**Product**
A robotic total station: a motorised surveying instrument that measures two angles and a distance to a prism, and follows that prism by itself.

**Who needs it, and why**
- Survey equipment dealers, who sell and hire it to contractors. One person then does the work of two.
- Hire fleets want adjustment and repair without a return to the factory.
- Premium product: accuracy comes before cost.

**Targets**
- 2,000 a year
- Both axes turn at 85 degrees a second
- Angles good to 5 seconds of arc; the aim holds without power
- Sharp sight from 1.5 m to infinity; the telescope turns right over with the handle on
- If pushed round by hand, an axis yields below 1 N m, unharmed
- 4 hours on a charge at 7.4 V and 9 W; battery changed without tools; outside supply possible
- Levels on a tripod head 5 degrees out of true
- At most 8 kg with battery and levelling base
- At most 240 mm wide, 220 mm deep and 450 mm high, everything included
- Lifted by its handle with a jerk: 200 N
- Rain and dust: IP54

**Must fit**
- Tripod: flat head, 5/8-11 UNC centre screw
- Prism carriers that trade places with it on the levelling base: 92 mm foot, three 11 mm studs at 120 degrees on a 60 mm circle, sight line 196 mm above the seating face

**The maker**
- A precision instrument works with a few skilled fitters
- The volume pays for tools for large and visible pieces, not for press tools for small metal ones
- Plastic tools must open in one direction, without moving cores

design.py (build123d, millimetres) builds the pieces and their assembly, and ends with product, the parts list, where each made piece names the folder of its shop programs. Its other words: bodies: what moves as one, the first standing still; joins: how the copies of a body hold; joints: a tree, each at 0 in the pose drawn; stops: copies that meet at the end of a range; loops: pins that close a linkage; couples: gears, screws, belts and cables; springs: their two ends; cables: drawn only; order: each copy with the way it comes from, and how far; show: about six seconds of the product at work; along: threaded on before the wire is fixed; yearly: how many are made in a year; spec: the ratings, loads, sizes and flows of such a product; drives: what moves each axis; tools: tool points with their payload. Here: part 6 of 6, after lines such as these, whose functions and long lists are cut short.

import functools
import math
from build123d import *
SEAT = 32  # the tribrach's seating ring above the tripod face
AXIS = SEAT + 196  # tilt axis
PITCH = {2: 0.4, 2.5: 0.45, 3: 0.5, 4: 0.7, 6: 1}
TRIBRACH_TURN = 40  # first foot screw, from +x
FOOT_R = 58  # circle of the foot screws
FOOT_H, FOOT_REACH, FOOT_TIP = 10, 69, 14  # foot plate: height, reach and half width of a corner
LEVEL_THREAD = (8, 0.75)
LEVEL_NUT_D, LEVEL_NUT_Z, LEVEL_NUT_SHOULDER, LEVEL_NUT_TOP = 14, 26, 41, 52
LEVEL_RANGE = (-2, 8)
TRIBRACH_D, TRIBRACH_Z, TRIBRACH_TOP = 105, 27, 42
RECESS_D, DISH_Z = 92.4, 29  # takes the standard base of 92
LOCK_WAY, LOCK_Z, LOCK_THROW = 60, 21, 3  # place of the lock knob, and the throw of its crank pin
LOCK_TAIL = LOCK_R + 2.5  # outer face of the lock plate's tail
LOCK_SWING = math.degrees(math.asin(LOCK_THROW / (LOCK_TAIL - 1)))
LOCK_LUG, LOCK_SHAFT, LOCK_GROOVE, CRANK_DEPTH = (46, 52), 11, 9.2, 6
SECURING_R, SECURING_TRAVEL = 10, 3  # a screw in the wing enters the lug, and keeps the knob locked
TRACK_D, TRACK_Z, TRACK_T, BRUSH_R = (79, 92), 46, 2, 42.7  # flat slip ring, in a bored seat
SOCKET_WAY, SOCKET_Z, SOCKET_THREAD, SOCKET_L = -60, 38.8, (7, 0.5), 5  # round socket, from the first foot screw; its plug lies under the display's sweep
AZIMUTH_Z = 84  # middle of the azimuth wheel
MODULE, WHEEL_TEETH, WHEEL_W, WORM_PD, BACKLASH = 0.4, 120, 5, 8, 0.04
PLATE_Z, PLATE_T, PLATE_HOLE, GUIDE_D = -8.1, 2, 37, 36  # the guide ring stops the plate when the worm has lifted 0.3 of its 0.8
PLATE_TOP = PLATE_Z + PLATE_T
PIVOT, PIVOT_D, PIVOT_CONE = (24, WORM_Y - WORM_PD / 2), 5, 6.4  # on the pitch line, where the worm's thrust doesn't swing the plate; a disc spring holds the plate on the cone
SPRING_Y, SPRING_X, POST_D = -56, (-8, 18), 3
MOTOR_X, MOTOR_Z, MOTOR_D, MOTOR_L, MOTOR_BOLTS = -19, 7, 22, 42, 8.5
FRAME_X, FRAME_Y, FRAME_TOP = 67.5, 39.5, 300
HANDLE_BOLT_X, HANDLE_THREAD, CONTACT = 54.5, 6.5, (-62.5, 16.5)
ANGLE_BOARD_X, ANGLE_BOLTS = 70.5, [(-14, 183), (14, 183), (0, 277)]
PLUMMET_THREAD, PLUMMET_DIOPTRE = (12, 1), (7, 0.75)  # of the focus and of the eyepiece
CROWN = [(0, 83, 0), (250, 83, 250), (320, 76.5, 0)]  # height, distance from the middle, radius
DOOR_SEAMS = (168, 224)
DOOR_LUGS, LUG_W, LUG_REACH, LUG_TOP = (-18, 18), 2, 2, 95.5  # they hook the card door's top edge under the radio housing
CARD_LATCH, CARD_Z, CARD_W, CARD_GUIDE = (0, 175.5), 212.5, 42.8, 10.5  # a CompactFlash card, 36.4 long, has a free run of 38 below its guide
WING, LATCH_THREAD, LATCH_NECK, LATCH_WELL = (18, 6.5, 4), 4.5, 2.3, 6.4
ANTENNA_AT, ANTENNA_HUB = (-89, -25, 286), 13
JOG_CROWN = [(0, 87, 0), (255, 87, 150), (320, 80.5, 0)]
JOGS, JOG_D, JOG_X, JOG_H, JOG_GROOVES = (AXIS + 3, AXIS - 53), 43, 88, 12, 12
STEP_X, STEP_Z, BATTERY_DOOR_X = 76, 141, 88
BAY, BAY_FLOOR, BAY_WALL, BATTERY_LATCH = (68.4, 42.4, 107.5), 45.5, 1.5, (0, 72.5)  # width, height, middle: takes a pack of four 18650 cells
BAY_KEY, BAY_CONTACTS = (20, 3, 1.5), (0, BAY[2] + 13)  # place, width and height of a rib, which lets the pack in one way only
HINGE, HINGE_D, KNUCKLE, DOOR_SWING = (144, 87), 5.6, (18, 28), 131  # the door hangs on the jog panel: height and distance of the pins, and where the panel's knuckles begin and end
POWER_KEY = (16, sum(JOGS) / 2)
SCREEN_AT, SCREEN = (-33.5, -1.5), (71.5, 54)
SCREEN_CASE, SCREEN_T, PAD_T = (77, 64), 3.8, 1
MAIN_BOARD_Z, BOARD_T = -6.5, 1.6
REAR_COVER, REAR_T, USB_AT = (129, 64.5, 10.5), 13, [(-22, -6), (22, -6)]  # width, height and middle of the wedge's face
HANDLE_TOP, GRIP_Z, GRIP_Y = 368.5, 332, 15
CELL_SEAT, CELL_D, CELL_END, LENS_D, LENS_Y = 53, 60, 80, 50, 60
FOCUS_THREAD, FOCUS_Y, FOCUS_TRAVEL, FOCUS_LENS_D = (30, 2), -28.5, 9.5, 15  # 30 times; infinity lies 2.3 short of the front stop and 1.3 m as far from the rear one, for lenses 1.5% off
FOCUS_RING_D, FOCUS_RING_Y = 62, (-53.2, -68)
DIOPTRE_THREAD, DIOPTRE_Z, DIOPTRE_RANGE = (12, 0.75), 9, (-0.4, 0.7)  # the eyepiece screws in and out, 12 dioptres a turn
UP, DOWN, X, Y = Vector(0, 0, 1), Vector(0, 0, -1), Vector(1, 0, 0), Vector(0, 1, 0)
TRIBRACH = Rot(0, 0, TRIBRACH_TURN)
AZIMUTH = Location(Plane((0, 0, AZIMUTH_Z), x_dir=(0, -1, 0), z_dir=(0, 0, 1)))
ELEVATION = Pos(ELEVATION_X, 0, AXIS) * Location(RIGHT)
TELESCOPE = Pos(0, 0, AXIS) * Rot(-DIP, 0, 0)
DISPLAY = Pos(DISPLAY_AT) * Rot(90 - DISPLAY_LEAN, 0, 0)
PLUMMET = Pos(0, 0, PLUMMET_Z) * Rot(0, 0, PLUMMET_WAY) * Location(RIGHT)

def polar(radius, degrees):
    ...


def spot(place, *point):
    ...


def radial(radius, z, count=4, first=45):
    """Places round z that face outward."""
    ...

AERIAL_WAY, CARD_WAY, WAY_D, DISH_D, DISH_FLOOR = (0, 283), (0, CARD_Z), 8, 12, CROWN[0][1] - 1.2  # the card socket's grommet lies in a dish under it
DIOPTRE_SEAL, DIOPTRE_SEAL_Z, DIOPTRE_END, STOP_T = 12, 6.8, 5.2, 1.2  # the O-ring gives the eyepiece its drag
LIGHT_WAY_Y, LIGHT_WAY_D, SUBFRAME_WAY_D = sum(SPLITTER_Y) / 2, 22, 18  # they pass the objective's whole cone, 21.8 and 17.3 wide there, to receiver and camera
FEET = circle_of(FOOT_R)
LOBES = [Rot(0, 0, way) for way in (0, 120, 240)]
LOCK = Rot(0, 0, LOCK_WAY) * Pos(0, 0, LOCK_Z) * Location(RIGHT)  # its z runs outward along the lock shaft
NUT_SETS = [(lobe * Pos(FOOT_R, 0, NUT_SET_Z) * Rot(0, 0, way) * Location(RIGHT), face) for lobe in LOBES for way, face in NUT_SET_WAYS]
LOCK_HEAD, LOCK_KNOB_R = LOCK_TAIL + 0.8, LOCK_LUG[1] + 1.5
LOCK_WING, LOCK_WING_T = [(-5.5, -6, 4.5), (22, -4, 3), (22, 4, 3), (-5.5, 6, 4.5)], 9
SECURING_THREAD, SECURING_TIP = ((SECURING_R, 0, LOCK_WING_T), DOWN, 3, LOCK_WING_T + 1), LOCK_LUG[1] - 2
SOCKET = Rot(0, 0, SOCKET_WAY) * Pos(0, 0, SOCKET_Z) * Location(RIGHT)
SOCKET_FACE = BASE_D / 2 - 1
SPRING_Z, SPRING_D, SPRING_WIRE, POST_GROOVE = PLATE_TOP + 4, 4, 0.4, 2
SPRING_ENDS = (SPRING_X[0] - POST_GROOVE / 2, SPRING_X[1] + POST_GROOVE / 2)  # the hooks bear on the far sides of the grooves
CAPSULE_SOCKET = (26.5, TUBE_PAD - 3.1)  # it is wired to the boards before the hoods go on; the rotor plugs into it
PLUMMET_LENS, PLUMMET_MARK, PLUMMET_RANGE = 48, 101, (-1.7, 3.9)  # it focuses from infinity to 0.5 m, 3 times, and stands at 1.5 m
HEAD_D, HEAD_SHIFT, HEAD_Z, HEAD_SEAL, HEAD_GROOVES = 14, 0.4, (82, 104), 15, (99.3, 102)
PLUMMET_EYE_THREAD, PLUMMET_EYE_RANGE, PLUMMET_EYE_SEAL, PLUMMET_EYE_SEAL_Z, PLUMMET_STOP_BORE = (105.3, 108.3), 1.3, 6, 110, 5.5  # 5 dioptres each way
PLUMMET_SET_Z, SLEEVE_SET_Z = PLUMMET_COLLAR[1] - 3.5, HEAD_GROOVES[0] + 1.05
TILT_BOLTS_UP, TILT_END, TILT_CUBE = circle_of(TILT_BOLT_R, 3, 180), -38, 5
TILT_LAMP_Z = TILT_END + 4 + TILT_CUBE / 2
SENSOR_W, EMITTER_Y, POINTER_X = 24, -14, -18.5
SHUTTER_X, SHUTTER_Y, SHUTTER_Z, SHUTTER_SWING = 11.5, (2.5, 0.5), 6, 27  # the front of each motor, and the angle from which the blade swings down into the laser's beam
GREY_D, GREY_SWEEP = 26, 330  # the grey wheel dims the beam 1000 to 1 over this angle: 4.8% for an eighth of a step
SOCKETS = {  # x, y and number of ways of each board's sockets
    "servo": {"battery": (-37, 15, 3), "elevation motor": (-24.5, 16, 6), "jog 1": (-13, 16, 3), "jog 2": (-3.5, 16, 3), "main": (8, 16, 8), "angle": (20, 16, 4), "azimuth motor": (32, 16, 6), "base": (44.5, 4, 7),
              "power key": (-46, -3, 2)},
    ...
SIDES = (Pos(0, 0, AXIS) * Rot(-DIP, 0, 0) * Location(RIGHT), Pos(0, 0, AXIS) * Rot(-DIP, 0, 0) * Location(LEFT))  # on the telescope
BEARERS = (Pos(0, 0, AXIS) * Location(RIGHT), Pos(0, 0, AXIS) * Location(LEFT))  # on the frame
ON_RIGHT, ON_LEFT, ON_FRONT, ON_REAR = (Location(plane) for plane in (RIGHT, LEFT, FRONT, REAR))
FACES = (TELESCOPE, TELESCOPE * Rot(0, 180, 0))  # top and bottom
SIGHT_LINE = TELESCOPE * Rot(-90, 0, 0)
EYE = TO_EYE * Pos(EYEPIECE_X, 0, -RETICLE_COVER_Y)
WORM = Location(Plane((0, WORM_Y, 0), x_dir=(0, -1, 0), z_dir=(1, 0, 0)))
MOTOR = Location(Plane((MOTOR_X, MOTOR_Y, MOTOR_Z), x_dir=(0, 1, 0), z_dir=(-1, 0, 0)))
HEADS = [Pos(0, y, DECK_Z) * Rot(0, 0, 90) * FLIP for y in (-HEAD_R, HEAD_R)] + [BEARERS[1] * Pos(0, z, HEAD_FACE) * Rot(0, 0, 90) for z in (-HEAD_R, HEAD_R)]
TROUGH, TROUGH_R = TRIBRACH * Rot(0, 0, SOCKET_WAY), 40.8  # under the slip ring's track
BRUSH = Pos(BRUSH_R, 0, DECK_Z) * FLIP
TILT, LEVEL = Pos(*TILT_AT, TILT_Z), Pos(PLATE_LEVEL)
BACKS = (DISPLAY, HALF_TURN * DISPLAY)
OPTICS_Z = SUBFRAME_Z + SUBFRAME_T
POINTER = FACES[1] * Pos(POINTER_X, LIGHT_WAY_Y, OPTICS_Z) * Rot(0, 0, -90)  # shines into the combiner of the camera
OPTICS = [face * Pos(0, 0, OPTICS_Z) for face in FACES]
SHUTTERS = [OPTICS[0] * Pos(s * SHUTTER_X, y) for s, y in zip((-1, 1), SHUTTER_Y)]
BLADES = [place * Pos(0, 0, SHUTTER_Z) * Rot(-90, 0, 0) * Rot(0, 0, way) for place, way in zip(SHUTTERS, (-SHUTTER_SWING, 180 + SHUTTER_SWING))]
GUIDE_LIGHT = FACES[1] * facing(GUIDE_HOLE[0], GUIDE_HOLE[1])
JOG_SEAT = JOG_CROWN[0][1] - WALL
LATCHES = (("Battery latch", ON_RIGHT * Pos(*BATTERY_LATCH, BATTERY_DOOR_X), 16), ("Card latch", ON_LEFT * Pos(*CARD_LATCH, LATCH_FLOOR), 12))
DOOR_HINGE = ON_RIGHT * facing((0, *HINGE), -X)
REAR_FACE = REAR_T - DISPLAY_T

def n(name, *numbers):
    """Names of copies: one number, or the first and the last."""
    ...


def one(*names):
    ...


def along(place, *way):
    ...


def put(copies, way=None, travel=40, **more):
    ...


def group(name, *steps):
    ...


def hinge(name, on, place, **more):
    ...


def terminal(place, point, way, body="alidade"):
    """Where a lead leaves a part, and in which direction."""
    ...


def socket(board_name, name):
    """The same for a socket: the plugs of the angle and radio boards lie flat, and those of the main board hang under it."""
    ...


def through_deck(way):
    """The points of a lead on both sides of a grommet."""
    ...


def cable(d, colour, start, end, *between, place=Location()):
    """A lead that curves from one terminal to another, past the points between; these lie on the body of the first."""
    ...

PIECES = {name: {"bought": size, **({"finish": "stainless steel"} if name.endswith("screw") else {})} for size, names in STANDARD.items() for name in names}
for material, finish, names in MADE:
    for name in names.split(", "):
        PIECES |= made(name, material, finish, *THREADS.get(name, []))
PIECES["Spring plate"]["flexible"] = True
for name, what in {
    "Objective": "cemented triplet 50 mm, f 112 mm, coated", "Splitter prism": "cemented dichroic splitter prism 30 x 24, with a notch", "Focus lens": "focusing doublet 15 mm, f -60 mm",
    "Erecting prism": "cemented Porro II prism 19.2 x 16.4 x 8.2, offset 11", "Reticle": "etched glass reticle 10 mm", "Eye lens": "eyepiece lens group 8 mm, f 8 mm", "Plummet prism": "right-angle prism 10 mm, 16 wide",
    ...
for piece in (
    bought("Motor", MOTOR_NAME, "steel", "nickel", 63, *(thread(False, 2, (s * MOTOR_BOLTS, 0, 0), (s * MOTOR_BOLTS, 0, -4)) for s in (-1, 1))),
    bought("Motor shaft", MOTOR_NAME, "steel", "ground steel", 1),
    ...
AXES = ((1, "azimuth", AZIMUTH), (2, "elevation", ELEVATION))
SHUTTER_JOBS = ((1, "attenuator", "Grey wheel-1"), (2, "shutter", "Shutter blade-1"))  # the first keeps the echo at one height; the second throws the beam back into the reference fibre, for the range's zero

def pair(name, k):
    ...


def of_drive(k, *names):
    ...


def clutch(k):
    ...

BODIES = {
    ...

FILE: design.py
    "alidade": one("Frame", "Deck", "Base seal", "Journal shim", "Journal spring", "Thrust washer", "Spindle", "Spindle nut", "Slip ring brush", "Capsule stator", "Angle board", "Servo board", "Prism holder", "Plummet tube", "Plummet prism", "Plummet objective",
                   "Plummet head", "Plummet focus seal", "Tilt lens", "Tilt splitter",
                   "Tilt bracket", "Tilt cell", "Tilt cap", "Tilt window", "Tilt oil", "Tilt lamp", "Tilt line sensor", "Handle contacts", "Handle key", "Display back", "Bezel", "Screen", "Screen pad", "Key mat", "Main board", "Rear cover", "Plummet seal",
                   "Right gasket", "Left gasket", "Right cover", "Left cover", "Battery contacts", "Battery pad", "Jog panel", "Jog gasket", "Power key", "Display gasket", "Card gasket",
                   "Bush", "Eccentric bush", "Plate level", "Level holder", "Level screw", "Level spring", "Capstan screw", "Level window",
                   "Handle pads", "Radio board", "Card socket", "Radio housing", "Card door", "Card latch",
                   "Lower panel", "Antenna", "Antenna nut", "Handle front", "Handle rear", "Handle board") + ["Spring post-2", "Spring post-4"]
    + [copy for name, count in {
        "Spindle screw": 6, "Deck screw": 4, "Deck dowel": 2, "Pivot spring": 2, "Pivot washer": 2, "Journal plunger": 2, "Journal seal": 2, "Read head": 4, "Head screw": 10, "Pivot bush": 2, "Pivot screw": 2, "Mesh spring": 2, "Bush screw": 3, "Capsule screw": 2, "Board screw": 7, "Bracket screw": 2, "Tilt screw": 3,
        "Bush spring": 3, "Shoulder screw": 3, "Pivot shim": 2, "Deck grommet": 3, "Grommet": 2, "Plummet screw": 2, "Top screw": 4, "Housing screw": 2,
        "Plummet set screw": 4, "Adjuster screw": 2, "Wedge screw": 8, "Main board screw": 7, "Bezel screw": 4, "USB socket": 2, "USB nut": 2, "Cover screw": 8, "Corner screw": 4, "Insert": 2, "Hinge pin": 2, "Wedge gasket": 2, "Jog encoder": 2, "Jog nut": 2, "Panel screw": 6,
        "Radio board screw": 2, "Card socket screw": 2, "Infrared window": 2, "Handle cap": 2, "Cap window": 2, "Thumb screw": 2, "Thumb screw plate": 2, "Handle screw": 5, "Handle plug": 5, "Handle board screw": 2}.items() for copy in n(name, 1, count)],
    "telescope": one("Telescope body", "Wheel hub", "Disc hub", "Capsule rotor", "Objective cell", "Objective", "Lens ring", "Cell set screw", "Splitter prism", "Guide tube", "Tube set screw", "Focus washer", "Prism plate", "Erecting prism",
                     "Capsule socket", "Splitter pin", "Reticle cover", "Reticle holder", "Holder seal", "Reticle cell", "Reticle", "Ranging receiver", "Ranging laser", "Tracking camera", "Tracking emitter", "Laser pointer", "Guide light", "Ranging board", "Tracking board", "Hood", "Lower hood")
    + ["Glass circle-2"] + clutch(2)
    + [copy for name, count in {"Trunnion": 2, "Trunnion screw": 6, "Hub screw": 6, "Reticle screw": 2, "Holder screw": 3, "Reticle set screw": 4, "Optics screw": 10,
                                 "Subframe": 2, "Standoff": 8, "Shutter motor": 2, "Standoff screw": 8, "Hood gasket": 2, "Hood screw": 8, "Sight": 2, "Sight screw": 2}.items() for copy in n(name, 1, count)],
    "eyepiece": one("Eyepiece", "Eye lens", "Eyepiece seal", "Eyepiece stop"),
    "focus ring": one("Focus sleeve", "Focus ring", "Focus seal"),
    "focus lens": one("Lens slide", "Slide pad", "Focus lens", "Focus nut", "Focus pin"),
    "plummet focus": one("Plummet sleeve", "Plummet sleeve screw", "Plummet knob"),
    "plummet mark": one("Plummet drawtube", "Plummet pin", "Plummet reticle"),
    "plummet eyepiece": one("Plummet eyepiece", "Plummet eye lens", "Plummet eye seal", "Plummet stop"),
    "battery door": one("Battery door"),
    "battery latch": one("Battery latch", "Latch washer"),
    "battery": one("Battery"),
    **{name: [f"Shutter shaft-{k}", vane] for k, name, vane in SHUTTER_JOBS},
    **{f"jog {k}": of_drive(k, "Jog shaft", "Jog knob") for k in (1, 2)},
}
for k, axis, _ in AXES:
    BODIES[f"{axis} plate"] = of_drive(k, "Drive plate", "Worm block", "Bearing cap", "Motor", "Belt") + [f"Spring post-{2 * k - 1}"] + [copy for name in ("Block screw", "Bearing outer ring", "Cap screw", "Motor screw") for copy in pair(name, k)]
    BODIES[f"{axis} worm"] = of_drive(k, "Worm", "Bearing shim", "Large pulley", "Pulley screw") + pair("Bearing inner ring", k)
    BODIES[f"{axis} motor"] = of_drive(k, "Motor shaft", "Small pulley")

JOINS = [
    *([f"Levelling knob-{k}", f"Levelling screw-{k}", "press"] for k in (1, 2, 3)), *([seat, "Foot plate-1", "glue"] for seat in n("Vee seat", 1, 3)),
    *([*of_drive(k, "Dust plug", "Levelling nut"), "press"] for k in (1, 2, 3)),
    *([f"{a}-1", f"{b}-1", "press"] for a, b in (("Crank pin", "Lock shaft"), ("Lock knob", "Lock shaft"), ("Plummet knob", "Plummet sleeve"), ("Focus pin", "Focus nut"),
                                                  ("Plummet pin", "Plummet drawtube"), ("Plummet stop", "Plummet eyepiece"), ("Eyepiece stop", "Eyepiece"), ("Splitter pin", "Telescope body"),
                                                  ("Focus pin", "Lens slide"), ("Focus ring", "Focus sleeve"))),
    *([f"Insert-{k}", f"{side} cover-1", "press"] for k, side in enumerate(("Right", "Left"), 1)),  # melted in hot
    *([pin, "Frame-1", "press"] for pin in n("Deck dowel", 1, 2) + one("Handle key")), *([pin, "Jog panel-1", "press"] for pin in n("Hinge pin", 1, 2)), ["Journal seal-1", "Eccentric bush-1", "glue"], ["Journal seal-2", "Bush-1", "glue"],
    ["Latch washer-1", "Battery latch-1", "press"], ["Tilt oil-1", "Tilt cell-1", "rests"],
    *([copy, "Left cover-1", "snap"] for copy in n("Grommet", 1, 2)), *([copy, "Deck-1", "snap"] for copy in n("Deck grommet", 1, 3)),
    ["Spring post-2", "Deck-1", "press"], ["Spring post-4", "Frame-1", "press"], *([plug, "Handle front-1", "press"] for plug in n("Handle plug", 1, 5)),
    *(join_ for k in (1, 2) for join_ in ([f"Spring post-{2 * k - 1}", f"Drive plate-{k}", "press"], [f"Small pulley-{k}", f"Motor shaft-{k}", "glue"], [f"Jog knob-{k}", f"Jog shaft-{k}", "press"],
                                          [f"Cap window-{k}", f"Handle cap-{k}", "glue"], [f"Handle cap-{k}", "Handle front-1", "glue"], [f"Shutter motor-{k}", "Subframe-1", "glue"])),
    *([vane, f"Shutter shaft-{k}", "glue"] for k, _, vane in SHUTTER_JOBS),
    *([f"Bearing inner ring-{k}", f"Worm-{(k + 1) // 2}", "press"] for k in (1, 2, 3, 4)),
    *([f"{a}-1", f"{b}-1", "glue"] for a, b in (
        ("Circular level", "Level cup"), ("Plate level", "Level holder"), ("Level window", "Frame"), ("Base window", "Base"), ("Slip ring track", "Base"), ("Glass circle", "Sleeve"), ("Prism holder", "Spindle"), ("Plummet prism", "Prism holder"), ("Plummet objective", "Plummet tube"), ("Plummet eye lens", "Plummet eyepiece"),
        ("Tilt cap", "Tilt cell"), ("Tilt window", "Tilt cell"), ("Tilt lens", "Tilt cell"), ("Tilt lamp", "Tilt cell"), ("Tilt splitter", "Tilt line sensor"), ("Tilt line sensor", "Tilt cell"), ("Handle contacts", "Frame"), ("Splitter prism", "Telescope body"),
        ("Focus lens", "Lens slide"), ("Focus seal", "Focus ring"), ("Prism plate", "Guide tube"), ("Erecting prism", "Prism plate"), ("Reticle", "Reticle cell"), ("Eye lens", "Eyepiece"),
        ("Objective", "Objective cell"), ("Objective cell", "Telescope body"), ("Guide tube", "Telescope body"), ("Slide pad", "Lens slide"), ("Capsule socket", "Telescope body"), ("Plummet reticle", "Plummet drawtube"),
        ("Battery contacts", "Right cover"), ("Base seal", "Deck"), ("Right gasket", "Frame"), ("Left gasket", "Frame"), ("Infrared window", "Handle front"),
        ("Screen pad", "Screen"), ("Screen", "Bezel"), ("Display gasket", "Display back"), ("Jog gasket", "Right cover"), ("Battery pad", "Right cover"), ("Card gasket", "Left cover"), ("Power key", "Jog panel"),
        ("Guide light", "Lower hood"), ("Handle pads", "Handle rear"), ("Plummet seal", "Frame"), ("Plummet seal", "Plummet tube"))),
    *([f"Hood gasket-{k}", "Telescope body-1", "glue"] for k in (1, 2)), *([f"Wedge gasket-{k}", "Frame-1", "glue"] for k in (1, 2)),
    ["Guide ring-1", "Sleeve-1", "glue"], ["Guide ring-2", "Wheel hub-1", "glue"],
    ["Clutch nut-1", "Sleeve-1", "glue"], ["Clutch nut-2", "Wheel hub-1", "glue"],
    ["Glass circle-2", "Disc hub-1", "glue"], ["Capsule rotor-1", "Trunnion-2", "glue"], ["Infrared window-2", "Handle rear-1", "glue"],
    *([plate, "Handle rear-1", "glue"] for plate in n("Thumb screw plate", 1, 2)),
]

LEVEL_RATE = LEVEL_THREAD[1] / 360
PLATE_SWING = math.degrees((PLATE_HOLE - GUIDE_D) / 2 / math.hypot(*PIVOT))  # until the plate meets the guide ring
UNSECURED, UNLATCHED = {"securing screw": 360 * SECURING_TRAVEL / PITCH[3]}, {"battery latch": 360 * LATCH_THREAD / PITCH[3]}
JOINTS = [
    *(hinge(f"foot screw {k}", "foot plate", TRIBRACH * Pos(*at, FOOT_H), range=[-travel / LEVEL_RATE for travel in LEVEL_RANGE[::-1]]) for k, at in enumerate(FEET, 1)),
    {"name": "levelling", "type": "slide", "on": "foot plate", "moves": "tribrach", "at": [*polar(FOOT_R, TRIBRACH_TURN), SEAT], "axis": [0, 0, 1], "range": list(LEVEL_RANGE)},
    hinge("lock knob", "tribrach", TRIBRACH * LOCK * Pos(0, 0, LOCK_LUG[0]), range=[0, 180], after=UNSECURED, holds_by=one("Lock set screw", "Lock shaft")),
    {**hinge("securing screw", "lock knob", TRIBRACH * LOCK * Pos(SECURING_R, 0, LOCK_KNOB_R), range=[0, 360 * (LOCK_KNOB_R + LOCK_WING_T + 0.5 - SECURING_TIP) / PITCH[3]]), "type": "screw", "pitch": PITCH[3], "comes_out": True},
    hinge("lock plate", "tribrach", Pos(0, 0, DISH_Z), range=[0, 2 * LOCK_SWING], after=UNSECURED),  # it also sinks 0.3 as it leaves the studs
    {"name": "lift out", "type": "slide", "on": "tribrach", "moves": "base", "at": [0, 0, SEAT], "axis": [0, 0, 1], "range": [0, 20], "after": {**UNSECURED, "lock knob": 180}, "comes_out": True, "holds_by": "hand"},
    {"name": "azimuth", "type": "hinge", "on": "base", "moves": "alidade", "at": [0, 0, AZIMUTH_Z], "axis": [0, 0, 1]},
    {"name": "elevation", "type": "hinge", "on": "alidade", "moves": "telescope", "at": [0, 0, AXIS], "axis": [1, 0, 0]},
    *(joint for k, axis, drive in AXES for joint in (
        hinge(f"{axis} plate", "alidade", drive * Pos(*PIVOT, PLATE_TOP), range=[-PLATE_SWING, 0]), hinge(f"{axis} worm", f"{axis} plate", drive * WORM), hinge(f"{axis} motor", f"{axis} plate", drive * MOTOR))),
    hinge("focus ring", "telescope", SIGHT_LINE * Pos(0, 0, FOCUS_RING_Y[0]), range=[s * 360 * FOCUS_TRAVEL / FOCUS_THREAD[1] for s in (-1, 1)], holds_by=one("Focus washer", "Focus sleeve")),
    {**hinge("focus lens", "telescope", SIGHT_LINE * Pos(0, 0, FOCUS_Y), range=[-FOCUS_TRAVEL, FOCUS_TRAVEL]), "type": "slide"},
    hinge("plummet focus", "alidade", PLUMMET * Pos(0, 0, HEAD_GROOVES[0]), range=[-360 * travel / PLUMMET_THREAD[1] for travel in PLUMMET_RANGE[::-1]], holds_by=one("Plummet focus seal", "Plummet sleeve")),
    {**hinge("plummet mark", "alidade", PLUMMET * Pos(0, 0, PLUMMET_SET_Z), range=list(PLUMMET_RANGE)), "type": "slide"},
    {**hinge("plummet eyepiece", "plummet mark", PLUMMET * Pos(0, 0, PLUMMET_EYE_THREAD[1]), range=[s * 360 * PLUMMET_EYE_RANGE / PLUMMET_DIOPTRE[1] for s in (-1, 1)], holds_by=one("Plummet eye seal", "Plummet drawtube")),
     "type": "screw", "pitch": PLUMMET_DIOPTRE[1]},
    {**hinge("eyepiece", "telescope", EYE * Pos(0, 0, DIOPTRE_END), range=[360 * travel / DIOPTRE_THREAD[1] for travel in DIOPTRE_RANGE], holds_by=one("Eyepiece seal", "Reticle holder")), "type": "screw", "pitch": DIOPTRE_THREAD[1]},
    *(hinge(name, "telescope", place, range=span) for (_, name, _), place, span in zip(SHUTTER_JOBS, BLADES, ([0, GREY_SWEEP], [-SHUTTER_SWING, 0]))),
    hinge("battery door", "alidade", DOOR_HINGE, range=[0, DOOR_SWING], after=UNLATCHED, holds_by="hand"),
    {**hinge("battery latch", "alidade", LATCHES[0][1], range=[0, UNLATCHED["battery latch"]]), "type": "screw", "pitch": PITCH[3], "comes_out": True},  # off its thread, it stays in the door
    {**hinge("battery", "alidade", ON_RIGHT * Pos(0, BAY[2], STEP_X), range=[0, 40], after={**UNLATCHED, "battery door": DOOR_SWING}, comes_out=True), "type": "slide"},
    *(hinge(f"jog {k}", "alidade", ON_RIGHT * Pos(0, z, JOG_SEAT), holds_by=of_drive(k, "Jog encoder", "Jog shaft")) for k, z in enumerate(JOGS, 1)),
]
COUPLES = [
    {"follows": "levelling", "drive": "foot screw 1", "ratio": -LEVEL_RATE, "between": ["Levelling nut-1", "Levelling screw-1"]},
    *({"follows": f"foot screw {k}", "drive": "levelling", "ratio": -1 / LEVEL_RATE, "between": of_drive(k, "Levelling screw", "Levelling nut")} for k in (2, 3)),
    {"follows": "focus lens", "drive": "focus ring", "ratio": -FOCUS_THREAD[1] / 360, "between": one("Focus nut", "Focus sleeve")},
    {"follows": "plummet mark", "drive": "plummet focus", "ratio": -PLUMMET_THREAD[1] / 360, "between": one("Plummet drawtube", "Plummet sleeve")},
    *({"follows": f"{axis} worm", "drive": axis, "ratio": sense * WHEEL_TEETH, "between": of_drive(k, "Worm", "Worm wheel")} for (k, axis, _), sense in zip(AXES, (-1, 1))),
    *({"follows": f"{axis} motor", "drive": f"{axis} worm", "between": of_drive(k, "Small pulley", "Large pulley"), "belt": f"Belt-{k}"} for k, axis, _ in AXES),
]


def drive_groups(k, drive):
    """The worm in its block, and the motor on its plate, are built on the bench."""
    out, back, forth = along(drive, 0, 0, 1), along(drive, -1, 0, 0), along(drive, 1, 0, 0)
    return [
        group(f"worm {k}", put(f"Worm block-{k}"), put(of_drive(2 * k, "Bearing outer ring", "Bearing inner ring"), back), put(f"Worm-{k}", back), put(f"Bearing shim-{k}", back, 25),
              put(of_drive(2 * k - 1, "Bearing outer ring", "Bearing inner ring"), back, 25), put(f"Bearing cap-{k}", back, 20), put(pair("Cap screw", k), back, 20), put(f"Large pulley-{k}", back, 15), put(f"Pulley screw-{k}", out, 15)),
        group(f"plate {k}", put(f"Drive plate-{k}"), put(f"Spring post-{2 * k - 1}", out, 10), put(of_drive(k, "Motor", "Motor shaft"), forth, 20), put(pair("Motor screw", k), back, 15), put(f"Small pulley-{k}", back, 15)),
    ]


def drive_steps(k, drive):
    """Plate, clutch and wheel go onto the hub; the worm is lowered into mesh."""
    out = along(drive, 0, 0, 1)
    stack = [*of_drive(k, "Pivot shim", "Pivot bush"), f"@plate {k}", *of_drive(k, "Pivot spring", "Pivot washer", "Pivot screw", "Guide ring"), f"Friction sheet-{2 * k - 1}", f"Worm wheel-{k}", f"Friction sheet-{2 * k}", *of_drive(k, "Pressure washer", "Wave washer", "Clutch nut")]
    return [*(put(copy, out) for copy in stack), put(f"@worm {k}", path=[along(drive, 0, 1.1, 0), along(drive, 0, 0, 45)]), put(pair("Block screw", k), out, 30), put(f"Belt-{k}", in_place="wound"), put(f"Mesh spring-{k}", out, 30)]


TO_OBJECTIVE, TO_EYEPIECE, OUTWARD, PLUMMET_OUT = along(TELESCOPE, 0, 1, 0), along(TELESCOPE, 0, -1, 0), [along(face, 0, 0, 1) for face in FACES], along(PLUMMET, 0, 0, 1)
TO_USER, TO_REAR = (along(back, 0, 0, 1) for back in BACKS)
LOCK_OUT, PLUMMET_IN = along(TRIBRACH * LOCK, 0, 0, 1), along(PLUMMET, 0, 0, -1)
ORDER = [
    put("Frame-1"), put("Spring post-4", X), put(n("Deck dowel", 1, 2), DOWN, 10), put(one("Handle contacts", "Handle key"), UP, 10),
    group("plate level", put("Level holder-1"), put("Plate level-1", UP, 10)), put("Level spring-1", UP, 10), put("@plate level", UP, 10), put(one("Level screw", "Capstan screw"), UP, 10), put("Level window-1", UP, 10),
    group("spindle", put("Spindle-1"), put("Prism holder-1", UP, 15), put("Plummet prism-1", UP, 20)), put("@spindle", DOWN, 80), put(n("Spindle screw", 1, 6), DOWN, 50),
    group("plummet", put("Plummet tube-1"), put("Plummet objective-1", PLUMMET_OUT, 60)), put("@plummet", -X, 70), put(n("Plummet screw", 1, 2), DOWN, 55),
    *drive_groups(1, AZIMUTH), *drive_groups(2, ELEVATION),
    group("deck", put("Deck-1"), put("Spring post-2", UP, 10), put(n("Deck grommet", 1, 3), UP, 10), put(n("Read head", 1, 2) + one("Slip ring brush"), DOWN, 20), put(n("Head screw", 1, 4) + n("Head screw", 9, 10), DOWN, 20), put("Base seal-1", DOWN, 25)),
    group("azimuth unit", put("Sleeve-1"), put("Glass circle-1", UP, 50), put("@deck", UP, 50), *drive_steps(1, AZIMUTH), put("Thrust seat-1", UP, 15), put(one("Thrust race", "Thrust balls", "Thrust washer"), UP, 20)),
    put("@azimuth unit", DOWN, 80), put(n("Deck screw", 1, 4), DOWN, 30), put("Spindle nut-1", DOWN, 15),

    # The socket is screwed in while its lead is free. The lead is then soldered to the track above the base, and lies along the trough as the track is bonded
    group("base", put("Base-1"), put(n("Stud", 1, 3), DOWN, 15), put("Base socket-1", along(TRIBRACH * SOCKET, 0, 0, 1), 15), put(one("Base window", "Slip ring track"), UP, 30)),
    put("@base", DOWN, 30), put(n("Sleeve screw", 1, 3), DOWN, 30),
    group("eyepiece", put("Eyepiece-1"), put("Eye lens-1", TO_EYEPIECE, 10), put("Eyepiece seal-1", TO_OBJECTIVE, 15)), group("cell", put("Reticle cell-1"), put("Reticle-1", TO_EYEPIECE, 10)),
    group("prism", put("Prism plate-1"), put("Erecting prism-1", TO_EYEPIECE, 20)),
    group("reticle", put("Reticle holder-1"), put("Holder seal-1", TO_EYEPIECE, 20), put("@eyepiece", TO_EYEPIECE, 15), put("Eyepiece stop-1", TO_OBJECTIVE, 20), put("@cell", TO_OBJECTIVE, 20),
          *(put(f"Reticle set screw-{k}", along(EYE * place, 0, 0, 1), 10) for k, place in enumerate(radial(1, 0), 1)), put("@prism", TO_OBJECTIVE, 15), put(n("Holder screw", 1, 3), TO_OBJECTIVE, 15)),
    group("focus unit", put("Guide tube-1"), put("Focus washer-1", TO_EYEPIECE, 50), group("slide", put("Lens slide-1"), put("Focus lens-1", TO_OBJECTIVE, 10), put("Slide pad-1", -X, 10)), put("@slide", TO_OBJECTIVE), put("Focus nut-1", TO_EYEPIECE),
          put("Focus pin-1", X, 15), put("Focus sleeve-1", TO_EYEPIECE, 50), group("ring", put("Focus ring-1"), put("Focus seal-1", TO_OBJECTIVE, 10)), put("@ring", TO_EYEPIECE, 15),
          put("@reticle", TO_EYEPIECE, 20)),
    group("objective", put("Objective cell-1"), put("Objective-1", TO_OBJECTIVE, 25), put("Lens ring-1", TO_OBJECTIVE, 15)),
    *(group(f"shutter {k}", put(of_drive(k, "Shutter motor", "Shutter shaft")), put(vane, TO_OBJECTIVE, 5)) for k, _, vane in SHUTTER_JOBS),
    group("lower hood", put("Lower hood-1"), put("Guide light-1", TO_OBJECTIVE, 20)),
    group("telescope", put("Telescope body-1"), put("Splitter pin-1", X, 25), put("Capsule socket-1", -X, 15), put("Splitter prism-1", TO_OBJECTIVE, 60), put("@objective", TO_OBJECTIVE, 20), put("Cell set screw-1", OUTWARD[1], 15), put("@focus unit", TO_EYEPIECE, 60), put("Tube set screw-1", OUTWARD[0], 25),
          put("Reticle cover-1", TO_EYEPIECE, 30), put(n("Reticle screw", 1, 2), TO_EYEPIECE, 20),
          *(step_ for k, out, units, card, cover in ((1, OUTWARD[0], [*one("Ranging receiver", "Ranging laser"), n("Optics screw", 1, 4), "@shutter 1", "@shutter 2"], "Ranging board-1", "Hood-1"),
                                                       (2, OUTWARD[1], [*one("Tracking camera", "Tracking emitter", "Laser pointer"), n("Optics screw", 5, 10)], "Tracking board-1", "@lower hood"))
            for step_ in (put(f"Subframe-{k}", out, 15), put(n("Standoff", 4 * k - 3, 4 * k), out, 15), *(put(unit, out, 20) for unit in units), put(card, out, 10), put(n("Standoff screw", 4 * k - 3, 4 * k), out, 10),
                          put(f"Hood gasket-{k}", out, 25), put(cover, out, 20), put(n("Hood screw", 4 * k - 3, 4 * k), out, 45), put(f"Sight-{k}", out, 10), put(f"Sight screw-{k}", out, 15)))),
    put("@telescope", UP, 160),
    *(step_ for k, out in ((1, X), (2, -X)) for step_ in (put(f"Trunnion-{k}", out, 45), put(n("Trunnion screw", 3 * k - 2, 3 * k), out, 45))), put("Journal shim-1", -X),
    *(group(f"bush {k}", put(bush), put(f"Journal seal-{k}", -out, 10), put(f"Journal plunger-{k}", UP, 20)) for k, bush, out in ((1, "Eccentric bush-1", X), (2, "Bush-1", -X))),
    put("@bush 1", X), put(n("Bush spring", 1, 3), X), put(n("Shoulder screw", 1, 3), X), put("@bush 2", -X), put(n("Bush screw", 1, 3), -X),
    put(n("Adjuster screw", 1, 2), -Y, 30), put("Journal spring-1", -X),
    put("Wheel hub-1", X), put(n("Hub screw", 1, 3), X, 20), *drive_steps(2, ELEVATION),
    put(n("Read head", 3, 4), -X), put(n("Head screw", 5, 8), -X), group("circle", put("Disc hub-1"), put("Glass circle-2", X, 15)), put("@circle", -X, 30), put(n("Hub screw", 4, 6), -X, 20), put(one("Capsule stator", "Capsule rotor"), -X),
    group("tilt sensor", put("Tilt cell-1"), put("Tilt window-1", UP, 15), put("Tilt lens-1", DOWN, 45), group("line sensor", put("Tilt line sensor-1"), put("Tilt splitter-1", UP, 10)), put("@line sensor", DOWN, 15),
          put("Tilt oil-1", in_place="poured"), put("Tilt cap-1", UP, 10), put("Tilt bracket-1", DOWN, 65), put(n("Tilt screw", 1, 3), DOWN, 45), put("Tilt lamp-1", -Y, 10)),
    put("@tilt sensor", -X), put(n("Bracket screw", 1, 2), -X), put("Angle board-1", -X, 10), put(n("Board screw", 1, 3) + n("Capsule screw", 1, 2), -X, 10),
    put("Servo board-1", Y), put(n("Board screw", 4, 7), Y),
    group("radio", put("Radio housing-1"), put("Antenna nut-1", X, 20), put("Antenna-1", -Y, 15)),
    group("left cover", put("Left cover-1"), put(["Insert-2", *n("Grommet", 1, 2), "Card gasket-1"], -X, 10), put("Card socket-1", -X, 10), put(n("Card socket screw", 1, 2), -X, 15), put("Radio board-1", X, 15), put(n("Radio board screw", 1, 2), X, 15),
          put("@radio", -X, 20), put(n("Housing screw", 1, 2), X, 20)),
    put("Left gasket-1", -X, 30), put("@left cover", path=[[-3, 0, 0], [-30, 0, 0]]), put(n("Cover screw", 5, 8) + n("Corner screw", 3, 4) + n("Top screw", 3, 4), -X, 25), put("Plummet seal-1", in_place="poured"),
    put("Lower panel-1", -X, 20), put(n("Panel screw", 3, 6), -X, 25),
    put("Card door-1", path=[[-0.3, 0, -1.8], [-25, 0, 0]], turn={"at": [1 - LUG_TOP, 0, DOOR_SEAMS[1]], "axis": [0, 1, 0], "angle": 8}), put("Card latch-1", -X, 15),
    group("plummet eyepiece", put("Plummet eyepiece-1"), put("Plummet eye lens-1", PLUMMET_OUT, 10), put("Plummet eye seal-1", PLUMMET_IN, 15)), group("plummet knob", put("Plummet sleeve-1"), put("Plummet knob-1", PLUMMET_OUT, 15)),
    group("plummet head", put("Plummet drawtube-1"), put("@plummet knob", PLUMMET_OUT, 20), put("@plummet eyepiece", PLUMMET_OUT, 20), put("Plummet stop-1", PLUMMET_IN, 30), put("Plummet reticle-1", PLUMMET_IN, 25),
          group("head", put("Plummet head-1"), put("Plummet focus seal-1", PLUMMET_OUT, 10)), put("@head", PLUMMET_IN, 30), put("Plummet pin-1", along(PLUMMET, 1, 0, 0), 10), put("Plummet sleeve screw-1", DOWN, 10)),
    put("@plummet head", PLUMMET_OUT, 25), *(put(f"Plummet set screw-{k}", along(PLUMMET * place, 0, 0, 1), 6) for k, place in enumerate(radial(1, 0), 1)),
    group("right cover", put("Right cover-1"), put(one("Insert", "Jog gasket", "Battery pad"), X, 45), put("Battery contacts-1", -X, 10)), put("Right gasket-1", X, 20), put("@right cover", X), put(n("Cover screw", 1, 4) + n("Corner screw", 1, 2), X, 25),
    group("jog panel", put("Jog panel-1"), *(put(of_drive(k, "Jog encoder", "Jog shaft"), -X, 20) for k in (1, 2)), put(n("Jog nut", 1, 2) + one("Power key"), X, 15)), put("@jog panel", X, 20), put(n("Panel screw", 1, 2) + n("Top screw", 1, 2), X, 25), put(n("Jog knob", 1, 2), X, 15),
    put("Battery-1", X, 50), group("battery door", put("Battery door-1"), put("Battery latch-1", X, 20), put("Latch washer-1", -X, 10)), put("@battery door", X, 20), put("Hinge pin-1", Y, 20), put("Hinge pin-2", -Y, 20),
    # The leads of both side covers are plugged into the servo board, and the plummet is set, before rear cover and display go on
    group("ports", put("Rear cover-1"), put(n("USB socket", 1, 2), TO_REAR, 15), put(n("USB nut", 1, 2), [-v for v in TO_REAR], 15)), put("Wedge gasket-2", TO_REAR, 15), put("@ports", TO_REAR, 20), put(n("Wedge screw", 5, 8), TO_REAR, 25),
    put("Wedge gasket-1", TO_USER, 15), put("Display back-1", TO_USER, 20), put(n("Wedge screw", 1, 4), TO_USER, 20), put("Display gasket-1", TO_USER, 15),
    group("panel", put("Bezel-1"), *(put(copies, [-v for v in TO_USER], 20) for copies in (one("Screen", "Key mat"), "Screen pad-1", "Main board-1", n("Main board screw", 1, 7)))), put("@panel", TO_USER, 20), put(n("Bezel screw", 1, 4), TO_USER, 20),
    group("handle", put("Handle rear-1"), put(one("Handle board", "Handle pads"), -Y, 25), put(n("Handle board screw", 1, 2), -Y, 15), *(step_ for k in (1, 2) for step_ in (group(f"thumb screw {k}", put(f"Thumb screw-{k}"), put(f"Thumb screw plate-{k}", DOWN, 15)), put(f"@thumb screw {k}", -Y, 20))), put("Handle front-1", -Y, 20), put(n("Handle screw", 1, 5), -Y, 35),
          put(n("Handle plug", 1, 5) + one("Infrared window"), -Y, 10), put("Infrared window-2", Y, 10), *(put(copy, out, 15) for k, out in ((1, X), (2, -X)) for copy in of_drive(k, "Handle cap", "Cap window"))),
    put("@handle", UP, 120),
    group("level", put("Level cup-1"), put("Circular level-1", UP, 10)),
    group("tribrach", put("Tribrach body-1"), put("Cup spring-1", UP, 15), put("@level", UP, 15), put(n("Cup screw", 1, 3), DOWN, 15)),
    put("@tribrach", DOWN, 30), put("Lock spring-1", DOWN, 15), put("Lock plate-1", DOWN, 20, turn={"at": [0, 0, 0], "axis": [0, 0, 1], "angle": 2 * LOCK_SWING}), put("Lock retainer-1", DOWN, 15), put(n("Retainer screw", 1, 3), DOWN, 15),
    group("lock", put("Lock shaft-1"), put("Crank pin-1", [-v for v in LOCK_OUT], 10), put("Lock knob-1", LOCK_OUT, 15)), put("@lock", LOCK_OUT, 20), put("Lock set screw-1", DOWN, 10), put("Securing screw-1", LOCK_OUT, 15),
    group("seats", put("Foot plate-1"), put(n("Vee seat", 1, 3), UP, 15)),
    group("foot", put("Spring plate-1"), put("Spring plate-2", UP, 10), put(n("Levelling screw", 1, 3), DOWN, 45), put(n("Levelling knob", 1, 3), UP), put("@seats", DOWN, 15), put("Centre nut-1", UP, 25),
          put(n("Levelling nut", 1, 3), UP, 30), put(n("Stop screw", 1, 3), UP, 25), put(n("Dust plug", 1, 3), UP, 10)), put("@foot", DOWN, 45),
    *(put(f"Ring nut-{k}", path=[[0, 0, LEVEL_NUT_TOP - TRIBRACH_TOP + 0.5], along(TRIBRACH * lobe, 0, 80, 0)]) for k, lobe in enumerate(LOBES, 1)),
    *(put(f"Nut set screw-{k}", along(TRIBRACH * place, 0, 0, 1), 10) for k, (place, _) in enumerate(NUT_SETS, 1)),
]

# Rails. 7.4 V, up to 3 A: from the battery (6.8 Ah), or from the base socket over the flat slip ring; a transistor, a diode and a 3 A fuse join them on the servo board,
#   where the power key switches them through a transistor.
#   5 V, up to 2.1 A: from that board's step-down converter, with ground and an RS-485 pair as the bus to every board. Resettable fuses guard it: 2 A to the main board,
#   where each USB port has its limiter, 1 A to the angle board, and 0.1 A from there to the handle's open contacts. 3.3 V: from a regulator on each board.
# Motors: each on one bridge of the servo board's DRV8848, limited to 1 A; its six cores also carry its encoder. The worms hold the axes, so there are no brakes.
# Servo board: jog encoders, power key and RS-232. Angle board: four read heads, tilt lamp and tilt sensor; it passes the bus to the radio, the handle's contacts and the capsule slip ring.
# Ranging board: laser, receiver and both shutter motors; a time-to-digital converter on a compensated crystal times the pulses. Tracking board: camera, emitter, pointer and guide light.
# Main board: keys, screen, USB ports, flash memory and clock.
# There is no stop button and no fan: the clutches slip under a hand's force, and at the power key's signal the controller takes the supply off both bridges.
# All leads but the antenna's and the fibre are flat ribbon cables of two or more cores, given by their thickness; the tape that holds them to the walls is not drawn
CABLES = [
    # supply and motors
    cable(1.3, "red", terminal(ON_RIGHT, (*BAY_CONTACTS, BAY_FLOOR - 3), DOWN), socket("servo", "battery"), (13, 58.5, 115.5)),
    cable(1.1, "red", socket("servo", "elevation motor"), terminal(ELEVATION * MOTOR, (0, 0, -MOTOR_L), DOWN, "elevation plate"), (-1, 40.5, 122), (24, 20, 121), (45.5, 21.5, 134.5), (69, 33, 170)),
    cable(1.1, "red", socket("servo", "azimuth motor"), terminal(AZIMUTH * MOTOR, (0, 0, -MOTOR_L), DOWN, "azimuth plate"), (-20, 51, 118.5), (-21.5, 25.5, 120.5), (-34, -6, 111), (-37, -29, 97.5)),
    cable(1.1, "red", terminal(TRIBRACH * SOCKET, (0, -0.5, SOCKET_FACE - SOCKET_L), DOWN, "base"), terminal(TROUGH, (0, TROUGH_R, TRACK_Z), DOWN, "base"),
          *((*polar(TROUGH_R, way), z) for way, z in ((6, 38.3), (20, 38.5), (40, 39), (60, 39.5), (78, 40), (87, 42))), place=TROUGH),
    cable(1.1, "red", terminal(BRUSH, (0, 5, 6), Y), socket("servo", "base"), (30, -10.5, 57), (29.5, 10, 57), *through_deck(2), (34.5, 19, 76.5), (31, 28, 114)),
    # bus, jog knobs, power key, ports and screen
    cable(1, "grey", socket("servo", "main"), socket("main", "servo"), (-14, 52.5, 122.5), (-18, 26, 122.5), (-17, -3, 131)),
    cable(1, "grey", socket("servo", "angle"), socket("angle", "servo"), (-20, 51, 117), (-19.5, 49.5, 121.5), (-20, 36, 124), (-37.5, 24.5, 126), (-46.5, 23.2, 131), (-54, 23.5, 141), (-70.5, 31, 180.5), (-72.5, 26, 188)),
    cable(1, "grey", socket("servo", "jog 1"), terminal(ON_RIGHT, (0, JOGS[0] - 6.6, JOG_SEAT - 5.5), -Y), (17, 50.5, 122.5), (20, 35, 124.5), (34.5, 21, 127), (46.5, 20, 135), (69, 31.5, 171), (72, 24.5, 200)),
    cable(1, "grey", socket("servo", "jog 2"), terminal(ON_RIGHT, (0, JOGS[1] - 6.6, JOG_SEAT - 5.5), -Y), (17, 48.5, 121.5), (17.5, 43.5, 122)),
    cable(1, "grey", socket("servo", "power key"), terminal(ON_RIGHT, (*POWER_KEY, JOG_CROWN[0][1]), DOWN),
          (22, 46, 117.5), (21.5, 33.5, 122.5), (40, 18, 131), (45.5, 18, 135), (70, 30.5, 172), (71.5, 25.5, 198.5)),
    cable(1, "black", socket("main", "usb 1"), terminal(BACKS[1], (*USB_AT[1], REAR_FACE - 11), DOWN), (-15.5, -4.5, 131), (-16.5, 30.5, 125), (-17.5, 47.5, 119)),
    cable(1, "black", socket("main", "usb 2"), terminal(BACKS[1], (*USB_AT[0], REAR_FACE - 11), DOWN), (15.5, -34, 120), (18, 51, 115)),
    cable(0.3, "orange", terminal(DISPLAY, (SOCKETS["main"]["screen"][0], SCREEN_AT[1] - SCREEN_CASE[1] / 2, MAIN_BOARD_Z + 1.2), -Y), socket("main", "screen"),
          (-33.6, -38.8, -12.6), place=DISPLAY),
    # circles and tilt sensor
    cable(1, "grey", terminal(HEADS[0], (0, -6, 6), -Y), socket("angle", "head 1"), (-20, -25, 59.5), *through_deck(0), (-28, -25.5, 77.5), (-58, -21, 108), (-63, -21, 136.5), (-72.5, -30, 181.5), (-73, -27, 187.5)),
    cable(1, "grey", terminal(HEADS[1], (0, -6, 6), -Y), socket("angle", "head 2"), (-18.5, 27.5, 59), *through_deck(1), (-46, 24.5, 88.5), (-65, 23.2, 128), (-68, 24.5, 145.5), (-71, 30.5, 181), (-72.5, 26, 196.5)),
    cable(1, "grey", terminal(HEADS[2], (-7, 0, 6), -X), socket("angle", "head 3"), (-57.5, -4, 181.5), (-62, -9.5, 185.5), (-75, -24.5, 212.5)),
    cable(1, "grey", terminal(HEADS[3], (7, 0, 6), X), socket("angle", "head 4"), (-58.5, -19.5, 270.5), (-66, -25.5, 266), (-71.5, -23.5, 264.5)),
    cable(1, "grey", terminal(TILT, (0, 0, TILT_END), DOWN), socket("angle", "tilt sensor"), (-63, 2, 85), (-67.5, -4, 88), (-68, -15.5, 129.5), (-71, -30.5, 181), (-73, -25, 199)),
    cable(1, "red", terminal(TILT, (0, -7.5, TILT_LAMP_Z), -Y), socket("angle", "tilt lamp"), (-59, -10.5, 103.5), (-57, -12, 135.5), (-61, 15, 173.5), (-65, 20.5, 185.5), (-71.5, 25, 203)),
    # slip ring of the tilt axis, radio and handle
    cable(1, "grey", terminal(BEARERS[1], (0, 0, ANGLE_BOARD_X), UP), socket("angle", "capsule"), (-78.5, 20, 228.5)),
    cable(1, "grey", socket("angle", "radio"), socket("radio", "angle"), (-73, -28, 228), (-72.5, -31, 182), (-72, -24.5, 168.5)),
    cable(1, "grey", socket("angle", "handle"), terminal(Pos(CONTACT), (0, 0, FRAME_TOP - 4), DOWN), (-70.5, 23.5, 267), (-62.5, 19.5, 270.5), (-61, 14.5, 280)),
    cable(1, "grey", terminal(Pos(CONTACT), (0, 0, FRAME_TOP + 3.5), UP), socket("handle", "contacts"), (-62, 9, 318.5)),
    cable(1.1, "black", socket("radio", "antenna"), terminal(Pos(ANTENNA_AT), (0, 17, 0), Y), (-66, 18, 169.5), (-71, 29.5, 181), (-75, 23, 207), (-74, 10.5, 266), (-76.5, 0.5, 282.5), (-79, 0, 283)),
    cable(1, "grey", socket("radio", "card"), terminal(ON_LEFT, (*CARD_WAY, CROWN[0][1]), DOWN), (-73, 26.5, 162), (-74.5, 30, 181.5), (-73.5, 16, 202), (-76.5, 1, 212), (-78.5, 0, CARD_Z)),
    # inside the telescope
    cable(1, "grey", terminal(SIDES[1], (0, 1, CAPSULE_SOCKET[0]), DOWN, "telescope"), socket("ranging", "capsule"),
          (-18, -0.5, 8), (-12, -2, 15), (-2, -3.5, 19.5), (17, -3, 25), (28.5, 4, 48.5), (25, -1.5, 55.5), place=TELESCOPE),
    cable(1, "grey", terminal(SIDES[1], (0, -1, CAPSULE_SOCKET[0]), DOWN, "telescope"), socket("tracking", "capsule"),
          (-18.5, -3, -7), (-21, -15, -28), (-28, -23.5, -51.5), place=TELESCOPE),
    cable(1, "red", socket("ranging", "laser"), terminal(FACES[0], (0, -29, OPTICS_Z + 6.5), -Y, "telescope"), (0, -36.5, 56), (0, -43, 47), place=FACES[0]),
    cable(1, "grey", socket("ranging", "receiver"), terminal(FACES[0], (0, LIGHT_WAY_Y + SENSOR_W / 2, OPTICS_Z + 8), Y, "telescope"), (1.5, 36.5, 56), (2, 42.5, 49.5), place=FACES[0]),
    cable(1, "grey", socket("ranging", "motor 1"), terminal(SHUTTERS[0], (0, -18, SHUTTER_Z), -Y, "telescope"), (-24.5, 14.5, 55.5), (-27, 9.5, 55), (-28.5, -7, 46), (-17.5, -21.5, 36.5), place=FACES[0]),
    cable(1, "grey", socket("ranging", "motor 2"), terminal(SHUTTERS[1], (0, -18, SHUTTER_Z), -Y, "telescope"), (24, 15, 55), (27, 9, 54), (28, -9.5, 45), (17, -23, 36.5), place=FACES[0]),
    cable(0.9, "yellow", terminal(OPTICS[0], (3.5, EMITTER_Y - 15, 6.5), -Y, "telescope"), terminal(OPTICS[0], (SENSOR_W / 2, LIGHT_WAY_Y + 3, 8), X, "telescope"),  # the reference fibre, laid wide round a standoff
          (8, -38.5, 6.5), (15.5, -41, 6.5), (23.5, -37.5, 6.5), (27.5, -30, 6.5), (27.5, -20, 6.5), (27, -6.5, 6.5), (27.5, 7, 6.5), (24, 15, 7.5), place=OPTICS[0]),
    cable(1, "red", socket("tracking", "emitter"), terminal(FACES[1], (0, -27, OPTICS_Z + 6), -Y, "telescope"), (-5.5, -37, 55), (-7.5, -41, 43.5), place=FACES[1]),
    cable(1, "grey", socket("tracking", "camera"), terminal(FACES[1], (0, LIGHT_WAY_Y + SENSOR_W / 2, OPTICS_Z + 8), Y, "telescope"), (1, 35, 55), (1.5, 41, 48.5), place=FACES[1]),
    cable(1, "red", socket("tracking", "pointer"), terminal(POINTER, (0, -6, 5), -Y, "telescope"), (-25.5, 14, 55), (-28.5, 11.5, 46.5), (-29, 15.5, 38), place=FACES[1]),
    cable(1, "grey", socket("tracking", "guide light"), terminal(GUIDE_LIGHT, (0, 0, 12), UP, "telescope"), (18, 25.5, 56), (8.5, 36.5, 52), (2.5, 43, 47.5), place=FACES[1]),
]

product = {
    "name": "Robotic total station",
    "yearly": 2000,
    "pieces": PIECES,
    "bodies": BODIES,
    "joins": JOINS,
    "joints": JOINTS,
    "couples": COUPLES,
    "loops": [{"between": ["lock plate", "lock knob"], "type": "slot", "at": list(spot(TRIBRACH * LOCK, -LOCK_THROW, 0, LOCK_TAIL - 1)), "axis": LOCK_OUT, "along": [0, 0, 1]}],
    "stops": [
        *({"joint": "levelling", "at": LEVEL_RANGE[1], "between": of_drive(k, "Stop screw", "Levelling nut")} for k in (1, 2, 3)),
        *({"joint": "focus lens", "at": s * FOCUS_TRAVEL, "between": one("Focus pin", "Guide tube")} for s in (-1, 1)),
        {"joint": "battery door", "at": DOOR_SWING, "between": ["Battery door-1", "Jog knob-2"]},
        *({"joint": "plummet mark", "at": travel, "between": one("Plummet pin", "Plummet head")} for travel in PLUMMET_RANGE),
        *({"joint": f"{axis} plate", "at": 0, "between": of_drive(k, "Worm", "Worm wheel")} for k, axis, _ in AXES),
    ],
    "springs": [{"copy": f"Mesh spring-{k}", "from": [f"{axis} plate", list(spot(drive, SPRING_ENDS[0], SPRING_Y, SPRING_Z))], "to": ["alidade", list(spot(drive, SPRING_ENDS[1], SPRING_Y, SPRING_Z))]} for k, axis, drive in AXES],
    # Worm and wheel run in molybdenum disulphide grease (friction 0.08). At 0.7 N m, near the clutch's highest slip, the worm takes 5.8 N mm for the load and 10 for friction:
    # 4.7 mN m at the motor, and 5.2 in elevation, where the plate's weight adds to the spring; it gives 6.7 at its limit of 1 A. The felt seal takes 0.1 N m of the 0.5. At 6400 rpm and 0.45 A it needs 5.5 V.
    "drives": [{"joint": axis, "by": of_drive(k, "Motor", "Motor shaft"), "rated": 0.5, "peak": 0.7, "speed": 85} for k, axis, _ in AXES]
    + [{"joint": name, "by": of_drive(k, "Shutter motor", "Shutter shaft"), "rated": 0.0005, "peak": 0.0005, "speed": 900} for k, name, _ in SHUTTER_JOBS],
    "tools": [{"on": "Objective cell-1", "at": list(spot(SIGHT_LINE, 0, 0, CELL_END)), "payload_kg": 0}],
    "cables": CABLES,
    "order": ORDER,
    "show": [
        {"move": {"azimuth": 120, "elevation": 25}, "seconds": 1.5}, {"move": {"focus ring": 400, "shutter": -SHUTTER_SWING, "attenuator": 200}, "seconds": 0.7},
        {"move": {"azimuth": -60, "elevation": 155, "shutter": 0, "attenuator": 0}, "seconds": 2.2}, {"move": {"azimuth": 0, "elevation": 0, "focus ring": 0}, "seconds": 2},
    ],
    "spec": {"grams": 6900, "volts": 7.4, "watts": 9, "ip": 54, "run_hours": 4, "mates": [["Centre nut-1", "5/8-11"]],
             "loads": [{"on": "Handle front-1", "newtons": 200, "way": [0, 0, 1], "at": [0, -GRIP_Y / 2, GRIP_Z]}]},  # lifted with a jerk
}
